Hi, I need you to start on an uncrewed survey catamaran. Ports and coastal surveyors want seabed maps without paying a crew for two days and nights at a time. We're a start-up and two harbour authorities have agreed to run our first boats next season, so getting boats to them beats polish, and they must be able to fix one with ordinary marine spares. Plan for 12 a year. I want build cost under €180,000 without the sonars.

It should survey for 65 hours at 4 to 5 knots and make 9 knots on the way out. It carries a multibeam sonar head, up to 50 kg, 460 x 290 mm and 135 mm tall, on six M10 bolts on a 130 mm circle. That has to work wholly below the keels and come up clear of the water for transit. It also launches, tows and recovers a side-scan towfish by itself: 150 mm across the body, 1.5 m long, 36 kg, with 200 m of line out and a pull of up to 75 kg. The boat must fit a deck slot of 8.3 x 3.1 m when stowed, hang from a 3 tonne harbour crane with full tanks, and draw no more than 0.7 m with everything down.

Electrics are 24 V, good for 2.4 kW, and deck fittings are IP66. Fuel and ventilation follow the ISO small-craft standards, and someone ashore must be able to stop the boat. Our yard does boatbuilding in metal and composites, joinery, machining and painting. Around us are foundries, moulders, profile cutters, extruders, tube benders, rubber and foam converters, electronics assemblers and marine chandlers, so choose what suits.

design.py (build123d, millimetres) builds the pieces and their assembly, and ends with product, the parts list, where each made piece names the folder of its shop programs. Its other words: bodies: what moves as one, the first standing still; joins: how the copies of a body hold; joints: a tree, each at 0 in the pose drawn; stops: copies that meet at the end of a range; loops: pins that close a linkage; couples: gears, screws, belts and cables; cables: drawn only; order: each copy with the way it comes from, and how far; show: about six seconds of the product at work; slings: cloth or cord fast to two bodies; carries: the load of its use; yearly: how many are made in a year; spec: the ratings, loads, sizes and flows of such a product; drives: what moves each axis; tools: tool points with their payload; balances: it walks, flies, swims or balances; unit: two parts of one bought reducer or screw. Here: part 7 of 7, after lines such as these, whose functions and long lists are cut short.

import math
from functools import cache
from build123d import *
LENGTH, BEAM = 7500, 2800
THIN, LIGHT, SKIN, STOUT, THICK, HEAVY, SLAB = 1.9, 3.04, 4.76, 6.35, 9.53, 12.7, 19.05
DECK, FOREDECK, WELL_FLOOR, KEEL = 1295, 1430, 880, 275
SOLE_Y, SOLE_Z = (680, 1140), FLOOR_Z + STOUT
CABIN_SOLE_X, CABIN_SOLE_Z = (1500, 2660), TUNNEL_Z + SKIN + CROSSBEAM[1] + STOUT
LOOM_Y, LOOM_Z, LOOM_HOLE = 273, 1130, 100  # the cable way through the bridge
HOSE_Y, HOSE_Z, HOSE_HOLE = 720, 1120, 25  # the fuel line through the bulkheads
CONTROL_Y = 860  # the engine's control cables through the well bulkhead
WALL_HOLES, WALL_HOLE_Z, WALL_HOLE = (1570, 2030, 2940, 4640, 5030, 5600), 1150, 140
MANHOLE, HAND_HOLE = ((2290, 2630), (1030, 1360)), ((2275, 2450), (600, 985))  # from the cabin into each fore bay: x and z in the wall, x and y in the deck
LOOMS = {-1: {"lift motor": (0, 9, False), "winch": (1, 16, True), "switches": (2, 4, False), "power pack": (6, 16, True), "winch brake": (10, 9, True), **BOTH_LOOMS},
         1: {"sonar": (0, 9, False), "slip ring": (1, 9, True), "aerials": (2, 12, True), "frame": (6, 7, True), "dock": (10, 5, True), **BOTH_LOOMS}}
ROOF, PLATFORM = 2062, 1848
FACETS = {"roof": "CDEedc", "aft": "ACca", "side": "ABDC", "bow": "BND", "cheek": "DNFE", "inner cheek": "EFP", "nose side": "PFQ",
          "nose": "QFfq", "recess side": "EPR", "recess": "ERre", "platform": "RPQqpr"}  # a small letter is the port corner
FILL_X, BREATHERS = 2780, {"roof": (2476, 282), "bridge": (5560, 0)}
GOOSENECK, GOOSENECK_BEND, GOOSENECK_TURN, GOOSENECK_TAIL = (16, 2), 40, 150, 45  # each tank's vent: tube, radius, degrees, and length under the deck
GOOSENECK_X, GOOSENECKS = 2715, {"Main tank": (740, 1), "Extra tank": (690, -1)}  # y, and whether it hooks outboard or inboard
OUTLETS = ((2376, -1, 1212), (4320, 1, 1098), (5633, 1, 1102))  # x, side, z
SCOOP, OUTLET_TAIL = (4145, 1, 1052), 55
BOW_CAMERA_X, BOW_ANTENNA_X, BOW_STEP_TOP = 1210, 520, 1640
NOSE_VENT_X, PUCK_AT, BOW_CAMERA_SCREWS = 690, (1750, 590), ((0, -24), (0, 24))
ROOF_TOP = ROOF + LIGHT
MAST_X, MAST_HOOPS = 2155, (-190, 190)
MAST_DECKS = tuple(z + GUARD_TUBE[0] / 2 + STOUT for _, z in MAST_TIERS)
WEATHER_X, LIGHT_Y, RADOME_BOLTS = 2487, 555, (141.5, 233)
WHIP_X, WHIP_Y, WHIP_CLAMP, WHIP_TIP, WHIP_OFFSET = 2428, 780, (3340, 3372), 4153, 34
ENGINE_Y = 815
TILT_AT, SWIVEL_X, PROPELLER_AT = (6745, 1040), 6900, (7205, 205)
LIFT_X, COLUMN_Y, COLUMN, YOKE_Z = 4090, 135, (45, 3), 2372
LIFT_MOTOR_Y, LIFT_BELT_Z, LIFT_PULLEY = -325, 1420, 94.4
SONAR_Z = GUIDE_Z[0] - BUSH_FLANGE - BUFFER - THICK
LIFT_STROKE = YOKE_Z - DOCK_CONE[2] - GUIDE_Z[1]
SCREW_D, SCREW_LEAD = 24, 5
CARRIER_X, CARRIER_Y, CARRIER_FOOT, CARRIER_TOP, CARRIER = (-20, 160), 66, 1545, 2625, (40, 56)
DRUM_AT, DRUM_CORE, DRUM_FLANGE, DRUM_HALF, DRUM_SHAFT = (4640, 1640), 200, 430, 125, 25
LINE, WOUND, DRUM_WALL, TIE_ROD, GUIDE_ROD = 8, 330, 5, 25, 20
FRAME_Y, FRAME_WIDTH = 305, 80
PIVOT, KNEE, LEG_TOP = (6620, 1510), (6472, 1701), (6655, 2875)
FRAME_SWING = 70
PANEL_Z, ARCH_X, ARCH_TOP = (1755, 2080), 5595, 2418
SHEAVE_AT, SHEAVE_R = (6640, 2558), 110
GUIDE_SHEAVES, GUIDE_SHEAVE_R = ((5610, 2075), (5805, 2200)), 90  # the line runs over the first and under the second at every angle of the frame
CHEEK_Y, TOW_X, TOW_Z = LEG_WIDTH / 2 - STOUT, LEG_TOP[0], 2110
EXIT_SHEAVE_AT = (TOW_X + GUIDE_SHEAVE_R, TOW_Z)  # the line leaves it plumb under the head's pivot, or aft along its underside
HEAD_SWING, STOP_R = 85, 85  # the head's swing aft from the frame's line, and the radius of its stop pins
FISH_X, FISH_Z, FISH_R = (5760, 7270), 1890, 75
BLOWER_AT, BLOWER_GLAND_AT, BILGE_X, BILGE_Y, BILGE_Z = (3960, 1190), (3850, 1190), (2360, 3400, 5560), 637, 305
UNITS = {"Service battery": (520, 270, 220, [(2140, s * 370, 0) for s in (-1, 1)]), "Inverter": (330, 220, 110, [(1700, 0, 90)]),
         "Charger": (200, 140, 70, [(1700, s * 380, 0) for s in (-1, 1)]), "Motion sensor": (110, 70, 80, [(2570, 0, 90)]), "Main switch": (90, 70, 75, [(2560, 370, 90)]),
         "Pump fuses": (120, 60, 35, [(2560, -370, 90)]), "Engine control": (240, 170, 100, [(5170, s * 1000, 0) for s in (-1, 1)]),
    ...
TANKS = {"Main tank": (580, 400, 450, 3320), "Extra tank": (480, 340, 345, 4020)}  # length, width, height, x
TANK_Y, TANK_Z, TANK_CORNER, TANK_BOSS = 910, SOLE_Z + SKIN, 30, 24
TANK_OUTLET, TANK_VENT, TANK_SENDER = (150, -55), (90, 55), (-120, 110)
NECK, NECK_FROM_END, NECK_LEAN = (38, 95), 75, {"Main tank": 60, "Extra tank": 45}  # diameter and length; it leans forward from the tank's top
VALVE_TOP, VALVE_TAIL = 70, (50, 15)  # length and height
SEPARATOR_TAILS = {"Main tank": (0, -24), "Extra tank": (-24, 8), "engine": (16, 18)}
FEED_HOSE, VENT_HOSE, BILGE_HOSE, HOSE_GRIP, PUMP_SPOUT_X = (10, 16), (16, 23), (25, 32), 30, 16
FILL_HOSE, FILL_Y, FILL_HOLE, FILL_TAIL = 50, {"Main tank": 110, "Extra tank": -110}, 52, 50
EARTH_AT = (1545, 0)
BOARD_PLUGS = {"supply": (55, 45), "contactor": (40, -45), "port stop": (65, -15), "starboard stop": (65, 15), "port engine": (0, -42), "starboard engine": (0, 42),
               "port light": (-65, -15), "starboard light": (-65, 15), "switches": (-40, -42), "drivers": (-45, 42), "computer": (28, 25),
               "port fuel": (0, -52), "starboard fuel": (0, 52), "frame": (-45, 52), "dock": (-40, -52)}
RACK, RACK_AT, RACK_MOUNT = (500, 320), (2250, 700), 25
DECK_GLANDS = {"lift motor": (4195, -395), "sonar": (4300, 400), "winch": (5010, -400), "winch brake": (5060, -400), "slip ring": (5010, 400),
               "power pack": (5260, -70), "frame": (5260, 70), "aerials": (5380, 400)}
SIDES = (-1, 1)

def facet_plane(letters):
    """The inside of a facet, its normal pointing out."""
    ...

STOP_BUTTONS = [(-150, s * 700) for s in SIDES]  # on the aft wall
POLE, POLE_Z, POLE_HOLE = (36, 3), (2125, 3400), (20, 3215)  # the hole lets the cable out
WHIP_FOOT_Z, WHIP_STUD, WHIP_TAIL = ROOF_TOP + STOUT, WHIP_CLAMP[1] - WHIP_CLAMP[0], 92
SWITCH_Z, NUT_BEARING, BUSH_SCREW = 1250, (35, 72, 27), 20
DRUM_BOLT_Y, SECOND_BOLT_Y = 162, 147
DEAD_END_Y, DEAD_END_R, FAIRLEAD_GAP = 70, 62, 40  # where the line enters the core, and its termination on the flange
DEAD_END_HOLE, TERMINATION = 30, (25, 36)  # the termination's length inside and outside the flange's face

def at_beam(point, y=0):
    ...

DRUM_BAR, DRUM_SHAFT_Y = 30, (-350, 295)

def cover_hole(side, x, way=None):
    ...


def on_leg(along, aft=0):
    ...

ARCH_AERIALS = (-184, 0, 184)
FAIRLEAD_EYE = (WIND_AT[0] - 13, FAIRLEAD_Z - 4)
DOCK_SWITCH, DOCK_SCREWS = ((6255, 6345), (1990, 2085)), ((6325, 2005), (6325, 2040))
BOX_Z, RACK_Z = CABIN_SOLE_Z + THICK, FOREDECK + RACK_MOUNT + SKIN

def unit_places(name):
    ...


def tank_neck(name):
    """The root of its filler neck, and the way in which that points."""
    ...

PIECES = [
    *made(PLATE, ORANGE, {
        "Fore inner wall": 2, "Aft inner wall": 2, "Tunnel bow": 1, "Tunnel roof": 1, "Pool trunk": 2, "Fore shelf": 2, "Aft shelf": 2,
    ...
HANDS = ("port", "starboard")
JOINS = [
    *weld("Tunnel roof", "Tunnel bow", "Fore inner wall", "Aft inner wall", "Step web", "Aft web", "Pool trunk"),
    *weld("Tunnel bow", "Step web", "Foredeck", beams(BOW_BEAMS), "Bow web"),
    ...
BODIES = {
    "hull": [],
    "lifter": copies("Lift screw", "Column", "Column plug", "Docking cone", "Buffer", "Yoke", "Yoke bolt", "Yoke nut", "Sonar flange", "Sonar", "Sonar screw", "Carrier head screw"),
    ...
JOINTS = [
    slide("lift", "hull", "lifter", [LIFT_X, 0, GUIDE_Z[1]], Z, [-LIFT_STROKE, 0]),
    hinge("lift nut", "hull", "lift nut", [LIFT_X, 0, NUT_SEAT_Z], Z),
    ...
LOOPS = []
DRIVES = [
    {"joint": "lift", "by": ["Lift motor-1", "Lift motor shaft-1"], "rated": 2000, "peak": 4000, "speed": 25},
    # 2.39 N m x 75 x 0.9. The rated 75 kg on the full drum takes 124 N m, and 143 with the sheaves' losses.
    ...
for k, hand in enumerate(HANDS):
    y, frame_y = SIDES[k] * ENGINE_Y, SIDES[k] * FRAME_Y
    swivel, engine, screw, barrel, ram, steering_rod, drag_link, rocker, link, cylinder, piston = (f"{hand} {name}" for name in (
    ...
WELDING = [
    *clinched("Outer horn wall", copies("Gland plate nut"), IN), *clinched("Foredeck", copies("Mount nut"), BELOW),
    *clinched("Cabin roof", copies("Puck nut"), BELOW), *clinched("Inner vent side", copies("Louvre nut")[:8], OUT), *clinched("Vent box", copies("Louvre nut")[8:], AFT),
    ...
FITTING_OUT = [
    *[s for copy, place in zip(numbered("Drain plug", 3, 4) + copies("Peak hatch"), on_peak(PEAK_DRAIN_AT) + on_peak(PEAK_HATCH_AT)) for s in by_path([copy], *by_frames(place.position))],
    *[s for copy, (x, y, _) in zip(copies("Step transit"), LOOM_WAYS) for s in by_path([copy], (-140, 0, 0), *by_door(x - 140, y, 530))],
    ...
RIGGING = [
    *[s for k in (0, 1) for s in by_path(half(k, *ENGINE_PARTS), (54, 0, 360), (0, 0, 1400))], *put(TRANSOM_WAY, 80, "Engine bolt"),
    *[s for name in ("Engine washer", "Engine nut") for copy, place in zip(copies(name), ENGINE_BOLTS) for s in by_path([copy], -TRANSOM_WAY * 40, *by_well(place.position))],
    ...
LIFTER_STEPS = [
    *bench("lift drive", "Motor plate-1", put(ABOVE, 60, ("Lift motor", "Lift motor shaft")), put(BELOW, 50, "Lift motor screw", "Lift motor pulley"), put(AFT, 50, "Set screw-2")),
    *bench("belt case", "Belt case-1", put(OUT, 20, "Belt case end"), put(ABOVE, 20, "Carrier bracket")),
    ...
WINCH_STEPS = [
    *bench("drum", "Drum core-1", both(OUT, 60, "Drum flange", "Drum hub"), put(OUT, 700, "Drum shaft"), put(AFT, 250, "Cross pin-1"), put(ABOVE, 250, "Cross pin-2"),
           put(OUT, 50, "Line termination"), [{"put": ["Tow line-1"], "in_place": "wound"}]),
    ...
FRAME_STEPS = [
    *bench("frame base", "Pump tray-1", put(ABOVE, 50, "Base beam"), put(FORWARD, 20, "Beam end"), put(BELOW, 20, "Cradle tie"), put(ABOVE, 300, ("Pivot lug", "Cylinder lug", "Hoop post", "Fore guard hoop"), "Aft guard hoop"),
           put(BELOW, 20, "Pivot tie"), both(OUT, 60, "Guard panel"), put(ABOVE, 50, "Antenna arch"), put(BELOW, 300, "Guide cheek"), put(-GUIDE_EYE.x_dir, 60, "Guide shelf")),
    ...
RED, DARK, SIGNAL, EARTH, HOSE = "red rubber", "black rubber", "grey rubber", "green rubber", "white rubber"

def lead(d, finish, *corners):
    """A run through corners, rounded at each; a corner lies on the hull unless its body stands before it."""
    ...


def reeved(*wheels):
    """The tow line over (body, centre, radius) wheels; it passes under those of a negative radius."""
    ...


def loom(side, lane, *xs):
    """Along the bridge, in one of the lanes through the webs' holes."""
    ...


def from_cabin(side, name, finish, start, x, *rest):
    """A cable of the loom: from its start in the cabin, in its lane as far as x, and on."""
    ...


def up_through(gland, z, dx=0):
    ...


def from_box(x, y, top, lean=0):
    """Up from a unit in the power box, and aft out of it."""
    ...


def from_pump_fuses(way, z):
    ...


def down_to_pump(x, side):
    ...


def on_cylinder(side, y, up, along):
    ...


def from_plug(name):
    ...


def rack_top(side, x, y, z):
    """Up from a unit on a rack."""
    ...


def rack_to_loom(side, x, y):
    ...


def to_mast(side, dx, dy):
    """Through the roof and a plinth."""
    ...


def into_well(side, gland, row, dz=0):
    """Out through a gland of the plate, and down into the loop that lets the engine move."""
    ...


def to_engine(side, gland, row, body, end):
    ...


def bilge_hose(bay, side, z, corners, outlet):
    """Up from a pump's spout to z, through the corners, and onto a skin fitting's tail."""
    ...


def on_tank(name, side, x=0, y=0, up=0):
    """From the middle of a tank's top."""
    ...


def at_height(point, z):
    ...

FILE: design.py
def fill_hose(name, side):
    """From the deck, falling all the way to the tank's neck."""
    root, way = tank_neck(name)
    root = on_tank(name, side, root.X, root.Y)
    corners = [root + way * ((FILL_X - root.X) / way.X)] if name == "Main tank" else [(FILL_X, root.Y, 1065), root + way * ((1035 - root.Z) / way.Z)]
    return lead(FILL_HOSE, DARK, (FILL_X, root.Y, DECK - FILL_TAIL + HOSE_GRIP), *corners, root + way * (NECK[1] - HOSE_GRIP))


def vent_hose(name, side, x):
    """From its gooseneck aft as far as x, and across to the tank, falling all the way."""
    y, spigot = side * GOOSENECKS[name][0], on_tank(name, side, *TANK_VENT, 5)
    return lead(VENT_HOSE[1], DARK, (GOOSENECK_X, y, DECK - GOOSENECK_TAIL + HOSE_GRIP), (GOOSENECK_X, y, 1170), (x, y, 1162), at_height(spigot, 1152), spigot)


def from_valve(name, side, *xs):
    """Off a tank valve's tail, and forward."""
    tail = on_tank(name, side, TANK_OUTLET[0] - VALVE_TAIL[0] + HOSE_GRIP, TANK_OUTLET[1], TANK_BOSS + VALVE_TAIL[1])
    return [tail, *[(x, tail.Y, tail.Z) for x in xs]]


def down_to(what, name, side, dx, z):
    """From z, onto a tank's sender or valve."""
    (x, y), up = (TANK_SENDER, 30) if what == "sender" else (TANK_OUTLET, TANK_BOSS + VALVE_TOP)
    top = on_tank(name, side, x + dx, y, up)
    return [at_height(top, z), top]


def on_separator(side, tail, z):
    top = (unit_places("Water separator")[side > 0] * Pos(*SEPARATOR_TAILS[tail], UNITS["Water separator"][2] + 5)).position
    return [at_height(top, z), top]


def from_interface(side, dx, z):
    """Up from a sonar interface: the starboard one is the multibeam head's, the port one the towfish's."""
    x, y, _ = UNITS["Sonar interface"][3][side > 0]
    return [(x + dx, y, CABIN_SOLE_Z + UNITS["Sonar interface"][2]), (x + dx, y, z)]


def from_unit(name, dx, dy, z):
    """Up from a single unit on the cabin's sole."""
    x, y, _ = UNITS[name][3][0]
    return [(x + dx, y + dy, CABIN_SOLE_Z + UNITS[name][2]), (x + dx, y + dy, z)]


def to_receiver(x, y, dx):
    """Down behind the power box, and along the sole into the stop receiver's inboard end."""
    length, _, height, ((at_x, at_y, _),) = UNITS["Stop receiver"]
    z = CABIN_SOLE_Z + height / 2
    return [(x, y, BOX_Z + 85), (x, y, z), (x, -260, z), (at_x + dx, -320, z), (at_x + dx, at_y + length / 2, z)]


def from_receiver(dx, dy):
    """From the stop receiver's top, and up behind the manhole."""
    start, corner = from_unit("Stop receiver", dx, dy, MANHOLE[1][0] - 5)
    return [start, corner, *[(MANHOLE[0][1] + 8, corner[1], z) for z in (corner[2], MANHOLE[1][1] + 20)]]


FUSES, PLUG_TOP, DRIVER_TOP = 25, 16, 40
BATTERY_TOP, TERMINALS, SWITCH_TOP = CABIN_SOLE_Z + 220, (1958, 2322), CABIN_SOLE_Z + 75
PUMP_TOP, FEED_Z, CROSSING_Z = BILGE_Z + UNITS["Bilge pump"][2], 1020, 1195
TERMINATION_Y = DRUM_HALF + STOUT + TERMINATION[1]
ON_LIFTER = [("lifter", (LIFT_X + x, y, z)) for x, y, z in ((CARRIER_X[1], CARRIER_Y, 2540), (125, CARRIER_Y, 2592), (70, CARRIER_Y, 2608), (15, CARRIER_Y, 2592),
             (CARRIER_X[0], CARRIER_Y, 2540), (CARRIER_X[0], CARRIER_Y, 2485), (0, COLUMN_Y + 10, 2445), (0, COLUMN_Y + 10, SONAR_Z - 70), (0, 70, SONAR_Z - 70))]

CABLES = [
    reeved(("hull", DRUM_AT, (WOUND + LINE) / 2), ("fairlead", FAIRLEAD_EYE, 0), ("hull", GUIDE_SHEAVES[0], GUIDE_SHEAVE_R), ("hull", GUIDE_SHEAVES[1], -GUIDE_SHEAVE_R),
           ("head", SHEAVE_AT, SHEAVE_R), ("head", EXIT_SHEAVE_AT, -GUIDE_SHEAVE_R), ("towfish", (TOW_X, FISH_Z + FISH_R + 40), 0)),
    *[lead(11, finish, (x, -370, BATTERY_TOP), (x, -370, 1240), (x, 370, 1240), (x, 370, BATTERY_TOP)) for x, finish in zip(TERMINALS, (DARK, RED))],
    lead(16, RED, (TERMINALS[1] + 8, 370, BATTERY_TOP - 1), (2560, 401, BATTERY_TOP - 1), (2560, 401, SWITCH_TOP)),
    lead(16, RED, (2560, 339, SWITCH_TOP), (2560, 339, 1120), (2560, 165, 1120), (2560, 165, BOX_Z + 34), (2440, 165, BOX_Z + 34)),
    lead(6, RED, (2580, 370, SWITCH_TOP - 10), (2580, 370, 1075), (2520, 185, BOX_Z + 68), (2395, 185, BOX_Z + 68), (2395, 185, BOX_Z + FUSES)),
    *[lead(5, finish, (x, -378, BATTERY_TOP - 4), (x, -420, 1200), (2560, y, 1200), (2560, y, CABIN_SOLE_Z + 35)) for x, y, finish in zip(TERMINALS, (-328, -412), (DARK, RED))],
    lead(5, EARTH, (1590, 40, CABIN_SOLE_Z + 20), (EARTH_AT[0] + 4, EARTH_AT[1] + 3, CABIN_SOLE_Z + 3)),
    lead(LINE, SIGNAL, *[("drum", (DRUM_AT[0], y, DRUM_AT[1] + z)) for y, z in ((DEAD_END_Y, DRUM_CORE / 2), (DEAD_END_Y, DEAD_END_R), (TERMINATION_Y, DEAD_END_R))]),
    lead(3, DARK, *[("drum", (DRUM_AT[0] + x, y, DRUM_AT[1] + z)) for x, y, z in (
        (0, TERMINATION_Y, DEAD_END_R), (0, 182, DEAD_END_R), (60, 182, 45), (60, DRUM_BOLT_Y, 0), (0, DRUM_BOLT_Y, 0), (0, DRUM_SHAFT_Y[1] + 11, 0))]),
    bilge_hose(0, -1, 880, [(2376, -880, 1200)], OUTLETS[0]),
    bilge_hose(0, 1, 760, [(2376, 860, 800), *[(WALL_HOLES[0], y, z) for y, z in ((800, 860), (720, WALL_HOLE_Z), (-760, WALL_HOLE_Z))], (2376, -850, 1230)], OUTLETS[0]),
    bilge_hose(1, 1, 1070, [(3620, 665, 1070), (SCOOP[0], 665, 1070)], SCOOP),
    bilge_hose(1, -1, 1070, [(3620, -665, 1070), (4450, -665, 1070), *[(WALL_HOLES[3], y, CROSSING_Z) for y in (-680, 860)], (OUTLETS[1][0], 900, 1130)], OUTLETS[1]),
    bilge_hose(2, 1, 600, [(5710, 655, 760), (5740, 665, 960)], OUTLETS[2]),
    bilge_hose(2, -1, 600, [*[(5630, y, z) for y, z in ((-660, 800), (-680, 1112), (-470, 1112), (-330, 1040), (330, 1040), (470, 1112), (620, 1112))], (5675, 770, 1020)], OUTLETS[2]),
    lead(16, DARK, (TERMINALS[0], 362, BATTERY_TOP - 1), (TERMINALS[0], 165, BATTERY_TOP - 1), (TERMINALS[0], 165, BOX_Z + 85), (2290, 165, BOX_Z + 85), (2344, 165, BOX_Z + 37)),
    lead(12, RED, (2395, 135, BOX_Z + 15), (2395, 95, BOX_Z + 15), (2395, 50, BOX_Z + 50), (2395, -135, BOX_Z + 50)),
    lead(12, RED, (2365, -165, BOX_Z + 20), (2225, -165, BOX_Z + 20)),
    lead(12, DARK, (2330, 165, BOX_Z + 18), (2225, 165, BOX_Z + 18)),
    *[lead(d, finish, (x, y - 15, BOX_Z + 18), (x, y + 15, BOX_Z + 18)) for y in (-110, 0, 110) for d, x, finish in ((10, 2155, RED), (10, 2185, DARK), (4, 2205, SIGNAL))],
    *[lead(4, DARK, *from_plug(name)[:2], (x, y, BOX_Z + 85), (x, y, BOX_Z + z)) for name, x, y, z in (("supply", 2415, 185, FUSES), ("contactor", 2400, -150, 60), ("drivers", 2205, 55, DRIVER_TOP))],
    *[lead(9, finish, (x, 145, BOX_Z + FUSES), (x, 145, BOX_Z + 68), (2290, y, BOX_Z + 68), (1810, y, BOX_Z + 68)) for x, y, finish in ((2365, 78, DARK), (2400, 64, RED))],
    from_cabin(-1, "lift motor", DARK, from_box(-110, -165, DRIVER_TOP), 4100, *up_through("lift motor", 1560), (LIFT_X + 32, LIFT_MOTOR_Y - 19, 1560)),
    *[from_cabin(-1, name, DARK, from_box(-110, start, DRIVER_TOP, 45), 4920, *up_through(name, 1500), *[cover_hole(-1, x, name) for x in (DECK_GLANDS[name][0], end[0])], (*cover_hole(-1, end[0], name)[:2], end[1]))
      for name, start, end in (("winch", -69, (4800, 1665)), ("winch brake", -41, (4895, 1664)))],
    from_cabin(-1, "power pack", DARK, from_box(-110, 41, DRIVER_TOP, 45), 5100, *up_through("power pack", 1470), (5385, -70, 1470)),
    from_cabin(1, "frame", SIGNAL, from_plug("frame"), 5100, *up_through("frame", 1400, -4), (5400, 235, 1400), (5750, 235, 1400), *[on_cylinder(1, y, 0, 100) for y in (235, FRAME_Y - 21)]),
    lead(5, SIGNAL, *[point for s in SIDES for point in (on_cylinder(s, FRAME_Y - 21, 0, 115), on_cylinder(s, 245, 0, 115), (5725, s * 225, 1450))[::-s]]),
    from_cabin(1, "dock", SIGNAL, from_plug("dock"), 5100, *up_through("frame", 1410, 4), (5400, 225, 1410), (6480, 225, 1410), (PIVOT[0], 155, 1440), at_beam(PIVOT, 155),
               *[("stern frame", at_beam(tuple(on_leg(along, aft)), y)) for along, aft, y in ((0, 0, 225), (110, 0, 225), (190, 38, 263), (1280, 38, 263), (1120, 38, 170))],
               *[("head", p) for p in ((6660, 42, 2715), (6570, 42, 2600), (6565, 42, 2060), (6390, 42, 2060), (6350, 42, 2120), (6310, 0, 2130), (6310, 0, DOCK_SWITCH[1][1]))]),
    from_cabin(-1, "switches", SIGNAL, from_plug("switches"), 4080, (4195, -388.4, LOOM_Z + 40), (4195, -388.4, 1410), (4195, -60, 1410), (4195, -60, SWITCH_Z + 40),
         (4200, -COLUMN_Y, SWITCH_Z), (LIFT_X + 74, -COLUMN_Y, SWITCH_Z)),
    lead(5, SIGNAL, (LIFT_X + 74, -COLUMN_Y, SWITCH_Z), (4220, -COLUMN_Y, SWITCH_Z - 15), (4220, COLUMN_Y, SWITCH_Z - 15), (LIFT_X + 74, COLUMN_Y, SWITCH_Z)),
    from_cabin(1, "sonar", SIGNAL, [*from_interface(1, 20, 1290), (2540, 250, 1290)], 4200, *up_through("sonar", 1480), (LIFT_X + CARRIER_X[1] + 6, CARRIER_Y, 1480), (LIFT_X + CARRIER_X[1] + 2, CARRIER_Y, 1600), *ON_LIFTER),
    from_cabin(1, "slip ring", SIGNAL, [*from_interface(-1, 20, 1310), (2520, 280, 1310)], 4920, *up_through("slip ring", 1460), (5010, 300, 1530), (4720, 300, 1530), (4665, 300, 1609)),
    from_cabin(1, "aerials", DARK, rack_to_loom(-1, 2400, 640), 5270, *up_through("aerials", 1560), (5545, 362, 1700), (5545, 362, 2100), (ARCH_X, 285, 2400), (ARCH_X, 240, 2440), (ARCH_X, 196, 2440)),
    lead(5, DARK, (ARCH_X + 12, ARCH_AERIALS[2], 2434), (ARCH_X + 40, 150, 2434), (ARCH_X + 40, -150, 2434), (ARCH_X + 12, ARCH_AERIALS[0], 2434)),
    lead(5, DARK, (ARCH_X, ARCH_AERIALS[2] - 12, 2434), (ARCH_X, 9, 2434)),
    *[lead(6, SIGNAL, *rack_top(1, x, 640, z), *from_interface(s, -20, z)[::-1]) for s, x, z in ((-1, 2400, 1620), (1, 2380, 1600))],
    *[lead(6, DARK, (x, 172, BOX_Z + FUSES), (x, 172, BOX_Z + z), (2300, 128, BOX_Z + z), (2010, 128, BOX_Z + z), (2010, y, CABIN_SOLE_Z + 30), (1955, y, CABIN_SOLE_Z + 30))
      for x, z, y in ((2385, 57, -115), (2372, 48, 70))],
    lead(5, DARK, *from_box(135, 150, FUSES), (2570, 40, BOX_Z + 130), (2570, 40, CABIN_SOLE_Z + 80)),
    lead(5, DARK, *from_box(120, 155, FUSES), (2560, 200, 1350), (2320, 450, 1820), *to_mast(1, 10, 10), (MAST_X + 6, 214, 2226), (MAST_X + 6, 214, 2370), (MAST_X + 9, 0, 2370), (MAST_X + 9, 0, MAST_DECKS[1])),
    lead(5, DARK, *from_box(105, 160, FUSES), (2545, -200, 1350), (2320, -450, 1820), *to_mast(-1, 10, 10), (MAST_X + 6, -214, 2226), (MAST_X + 6, -214, 2392),
         (WEATHER_X - 30, -70, 2392), (WEATHER_X - 8, 0, 2392), (WEATHER_X - 3, 0, MAST_DECKS[1] - 14)),
    lead(5, DARK, *from_box(100, 192, FUSES)[:2], *to_receiver(2502, 192, -20)),
    lead(5, SIGNAL, *from_plug("port stop")[:2], *to_receiver(2515, BOARD_PLUGS["port stop"][1], 20)),
    lead(5, DARK, *from_unit("Motion sensor", -10, 48, 1240), *loom(1, LOOMS[1]["aerials"][0], 2615, 2650)),
    lead(6, SIGNAL, *rack_top(1, 2350, 640, 1640), (2570, 20, 1640), (2570, 20, CABIN_SOLE_Z + 80)),
    lead(5, DARK, (2570, -20, CABIN_SOLE_Z + 80), (2570, -20, 1380), (1000, 0, 1480), (BOW_ANTENNA_X, 0, 1480), (BOW_ANTENNA_X, 0, BOW_STEP_TOP - 14)),
    lead(6, SIGNAL, *rack_top(1, 2350, 670, 1700), (BOW_CAMERA_X, 0, 1700), (BOW_CAMERA_X, 0, PLATFORM + LIGHT)),
    lead(6, SIGNAL, *rack_top(-1, 2100, 640, 1660), (2100, 640, 1660), (2100, 640, RACK_Z + 80)),
    lead(5, SIGNAL, *from_plug("computer"), (2580, -40, 1300), *rack_top(-1, 2190, 640, 1620)[::-1]),
    lead(8, SIGNAL, *rack_top(1, 2375, 700, 1800), *to_mast(1, -9, 0), (MAST_X, 200, 2235), (MAST_X, 200, 2360), (MAST_X, 0, 2360), (MAST_X, 0, MAST_DECKS[1])),
    lead(8, SIGNAL, *rack_top(-1, 2145, 700, 1800), *to_mast(-1, -9, 0), (MAST_X, -200, 2235), (MAST_X, -200, 2380), (WEATHER_X, -70, 2380), (WEATHER_X, 0, 2380), (WEATHER_X, 0, MAST_DECKS[1] - 14)),
    *[lead(5, SIGNAL, *rack_top(1, 2400, 700 + 20 * s, 1760), *to_mast(s, 9, 0), (MAST_X + 12, s * 205, 2250), (MAST_X + 12, s * 205, 2344), (MAST_X + 60 * s, 0, 2344), (MAST_X + 110 * s, 0, 2344)) for s in SIDES],
]
for k, (s, hand) in enumerate(zip(SIDES, HANDS)):
    inboard, pan = s * (ENGINE_Y - 70), 1152
    CABLES += [
        *[lead(9, finish, (x, s * 800, SOLE_Z + 200), (x, s * 800, z), (5600 + dx, s * 700, z), (5600 + dx, s * 400, z), *loom(s, lane, 5750, 6150),
               *into_well(s, gland, 0, dz), (f"{hand} engine", (6555, inboard, pan + dz)), (f"{hand} engine", (6665, inboard, pan + dz)))
          for gland, x, z, dx, dz, lane, finish in (("minus", 5629, 1145, -20, -4.5, 9, DARK), ("plus", 5811, 1160, 20, 4.5, 10, RED))],
        from_cabin(s, "engine", SIGNAL, from_plug(f"{hand} engine"), 6200, *to_engine(s, "engine", 1, f"{hand} engine", (6670, inboard - s * 25, pan))),
        from_cabin(s, "steering", DARK, from_box(-110 + 30 * s, 179 - 28 * (s < 0), DRIVER_TOP), 6240, *to_engine(s, "steering", 2, f"{hand} swivel", (TILT_AT[0] - 22, s * ENGINE_Y + 360, TILT_AT[1] + 40))),
        from_cabin(s, "charger", DARK, [(1700, s * 404, CABIN_SOLE_Z + 70), (1700, s * 404, 1100), (1820, s * 522, 1100), (2590, s * 522, 1100)], 5400,
                   (5570, s * 420, 1170), (5570, s * 860, 1170), (5629, s * 860, SOLE_Z + 195), (5629, s * 808, SOLE_Z + 195)),
        *[lead(d, DARK, *[(x, s * y + dy, z + dz) for x, y, z in ((5290, 1000, 540), (5480, 1000, 540), (5760, CONTROL_Y, HOSE_Z), (6200, CONTROL_Y, HOSE_Z), (6400, 940, 990))],
               *[(f"{hand} engine", (x, s * (ENGINE_Y + 100) + dy, pan + dz)) for x in (6555, 6676)]) for d, dy, dz in ((8, -4, -1.5), (8, 4, -1.5), (5, 0, 4.5))],
        lead(5, RED, (5624, s * 860, SOLE_Z + 235), (5811, s * 860, SOLE_Z + 195), (5811, s * 808, SOLE_Z + 195)),
        lead(8, DARK, *[(1760, s * 356, z) for z in (CABIN_SOLE_Z + 70, 1205)], *[(x, 20 * k - 310, 1205) for x in (1860, 2380)],
             *[(2538, 14 * k - 378, z) for z in (1100, CABIN_SOLE_Z + FUSES)]),
        *[fill_hose(name, s) for name in TANKS],
        vent_hose("Main tank", s, 3000), vent_hose("Extra tank", s, 3780),
        lead(FEED_HOSE[1], DARK, *from_valve("Main tank", s, 3060), *on_separator(s, "Main tank", 980)),
        lead(FEED_HOSE[1], DARK, *from_valve("Extra tank", s, 4040), (3760, s * TANK_Y, FEED_Z), (3000, s * TANK_Y, FEED_Z), *on_separator(s, "Extra tank", FEED_Z)),
        lead(FEED_HOSE[1], DARK, *on_separator(s, "engine", HOSE_Z)[::-1], (3050, s * HOSE_Y, HOSE_Z), (6200, s * HOSE_Y, HOSE_Z), (6400, s * 900, 980),
             (f"{hand} engine", (6555, s * (ENGINE_Y + 60), pan)), (f"{hand} engine", (6664, s * (ENGINE_Y + 60), pan))),
        from_cabin(s, "fuel", SIGNAL, from_plug(f"{hand} fuel"), 2800, (2920, s * 400, 1125), (2920, s * 660, 1125), (2880, s * 690, 900), (2760, s * 880, 800), (2760, s * 880, SOLE_Z + 120)),
        lead(7, SIGNAL, (2760, s * 930, SOLE_Z + 120), (2760, s * 930, 900), (2830, s * TANK_Y + 65, 960), (2960, s * TANK_Y + 65, 1050), (3100, s * TANK_Y + 65, 1050), *down_to("sender", "Main tank", s, -15, 1050)),
        lead(7, SIGNAL, *down_to("sender", "Main tank", s, 15, 1080)[::-1], *down_to("valve", "Main tank", s, -8, 1080)),
        lead(7, SIGNAL, *down_to("valve", "Main tank", s, 8, 1080)[::-1], *down_to("sender", "Extra tank", s, -15, 1080)),
        lead(5, SIGNAL, *down_to("sender", "Extra tank", s, 15, 980)[::-1], *down_to("valve", "Extra tank", s, 0, 980)),
        lead(6, DARK, *from_pump_fuses(k, 1230), (2030, s * 515, 1230), (2030, s * 515, WALL_HOLE_Z), (2030, s * 660, WALL_HOLE_Z), *down_to_pump(BILGE_X[0], s)),
        from_cabin(s, "mid pump", DARK, from_pump_fuses(2 + k, 1090), 2800, (2940, s * 400, WALL_HOLE_Z), (2940, s * 660, WALL_HOLE_Z), *down_to_pump(BILGE_X[1], s)),
        from_cabin(s, "aft pump", DARK, from_pump_fuses(4 + k, 1090), 5480, (5600, s * 400, 1195), (5600, s * 660, 1195), *down_to_pump(BILGE_X[2], s)),
        from_cabin(s, "blower", DARK, [*from_box(-85, 22 * s - 165, DRIVER_TOP), (2545, 22 * s - 165, 1260), (2570, s * LOOM_Y, 1260)], 2800, (2930, s * 400, CROSSING_Z), (2930, s * 1150, CROSSING_Z), (BLOWER_GLAND_AT[0], s * 1150, 1150),
                   *[(BLOWER_GLAND_AT[0], s * BLOWER_GLAND_AT[1], z) for z in (1230, 1480)], (BLOWER_AT[0] - 62, s * BLOWER_AT[1], 1480)),
        lead(7, DARK, *from_box(85 + 45 * k, 185, FUSES), (2560, s * 220, 1330), (2500, s * 450, 1580), *rack_top(s, 2215, 610, 1580)[::-1]),
        lead(6, DARK, (2240, s * RACK_AT[1], RACK_Z + 25), (2320, s * RACK_AT[1], RACK_Z + 25)),
        lead(5, SIGNAL, *([*from_plug("starboard stop"), (2590, 130, 1250)] if k else [*from_receiver(20, 0), (2480, -440, 1540)]),
             (2440, s * 420, 1750), facet_plane(FACETS["aft"]).from_local_coords((*STOP_BUTTONS[k], -120)),
             facet_plane(FACETS["aft"]).from_local_coords((*STOP_BUTTONS[k], LIGHT - 55))),
        lead(5, DARK, *from_plug(f"{hand} light"), (2575, s * 160, 1280), (2300, s * 450, 1800), *to_mast(s, 0, -10 * s), (MAST_X, s * 190, 2222), (MAST_X, s * 190, 2325),
             (MAST_X - 130, s * 480, 2325), (MAST_X - 130, s * LIGHT_Y, 2325), (MAST_X - 26, s * LIGHT_Y, 2325)),
        lead(5, SIGNAL, *rack_top(1, 2420, 740 + 10 * s, 1720), *to_mast(s, 0, 10 * s), (MAST_X - 34, s * 575, 2238)),
        lead(8, DARK, *(rack_top(-1, 2400, 760, 1850) if k else [*from_receiver(0, -40), (2480, -500, 1640), (2400, -730, 1780)]),
             (WHIP_X, s * WHIP_Y, 1920), (WHIP_X, s * WHIP_Y, 2110), (WHIP_X - 10, s * WHIP_Y, 2150), (WHIP_X - 10, s * WHIP_Y, 2400),
             *[(WHIP_X + x, s * WHIP_Y, POLE_HOLE[1] + z) for x, z in ((8, -25), (-WHIP_OFFSET, 16))], (WHIP_X - WHIP_OFFSET, s * WHIP_Y, WHIP_CLAMP[1] - WHIP_TAIL)),
        lead(4, DARK, *rack_top(-1, 2350, 720 + 15 * s, 1880), (PUCK_AT[0], s * PUCK_AT[1], 1940), (PUCK_AT[0], s * PUCK_AT[1], ROOF_TOP - 8)),
        *[lead(12, DARK, (x, s * 165, z), (x, s * 215, z), *[on_cylinder(s, y, up, port_at) for y, up in ((215, 85), (FRAME_Y, 85), (FRAME_Y, 31))])
          for x, z, port_at in ((5600, 1570, 75), (5670, 1520, 425))]]

product = {
    "name": "Uncrewed survey catamaran",
    "yearly": 12,
    "pieces": {name: entry for name, _, entry in PIECES},
    "bodies": BODIES,
    "joins": JOINS,
    "joints": JOINTS,
    "loops": LOOPS,
    "couples": [
        {"follows": "lift nut", "drive": "lift", "ratio": -360 / SCREW_LEAD, "between": ["Lift nut-1", "Lift screw-1"], "unit": True},
        {"follows": "lift motor", "drive": "lift nut", "between": ["Lift motor pulley-1", "Nut pulley-1"], "belt": "Lift belt-1"},
        {"follows": "wind screw", "drive": "winch", "between": ["Wind pulley-1", "Drum pulley-1"], "belt": "Wind belt-1"},
        {"follows": "idler", "drive": "winch", "between": ["Idler wheel-1", "Drum pulley-1"], "belt": "Wind belt-1"},
        # The screw's crossed grooves turn the fairlead back at each flange; one traverse is given
        {"follows": "level wind", "drive": "wind screw", "ratio": LINE / 360, "between": ["Wind nut-1", "Wind screw-1"], "unit": True},
        # For the top layer, and without the line that the frame's swing takes, which the controller pays out
        {"follows": "tow", "drive": "winch", "ratio": math.pi * WOUND / 360, "drum": "Tow line-1"}],
    "stops": [{"joint": "lift", "at": -LIFT_STROKE, "between": ["Docking cone-1", "Docking bush-1"]}, {"joint": "lift", "at": 0, "between": ["Buffer-1", "Column bush-1"]},
              *[{"joint": "head", "at": at, "between": ["Stop pin-1", "Stop sector-1"]} for at in (-HEAD_SWING, 0)]],
    "slings": [["Cable carrier-1", "hull", "lifter"]],  # it is a chain of hinged links, which rolls as the lifter travels
    "drives": DRIVES,
    "tools": [{"on": "Sonar flange-1", "at": [LIFT_X, 0, SONAR_Z], "payload_kg": 50}, {"on": "Head cheek-1", "at": [TOW_X, 0, TOW_Z], "payload_kg": 75}],
    "cables": CABLES,
    "order": [*WELDING, *FITTING_OUT, *RIGGING, *LIFTER_STEPS, *WINCH_STEPS, *FRAME_STEPS],
    "balances": True,  # it floats, 345 deep; ashore it lies on a cradle, never on its propeller guards
    "show": [
        {"move": {"port propeller": 1440, "starboard propeller": 1440, "port steering": 25, "starboard steering": 25, "lift": -LIFT_STROKE}, "seconds": 2},
        {"move": {"frame": FRAME_SWING, "head": -FRAME_SWING, "port steering": 0, "starboard steering": 0}, "seconds": 2},
        {"move": {"winch": 360}, "seconds": 1.5},
        {"move": {"port tilt": 45, "starboard tilt": 45, "lift": 0}, "seconds": 1.5}],
    "carries": [{"on": ["Deck rail-1", "Deck rail-2"], "newtons": 2000}],
    "spec": {"size": [LENGTH, BEAM, None], "grams": 2400000, "volts": 24, "watts": 2400, "ip": 66},
}
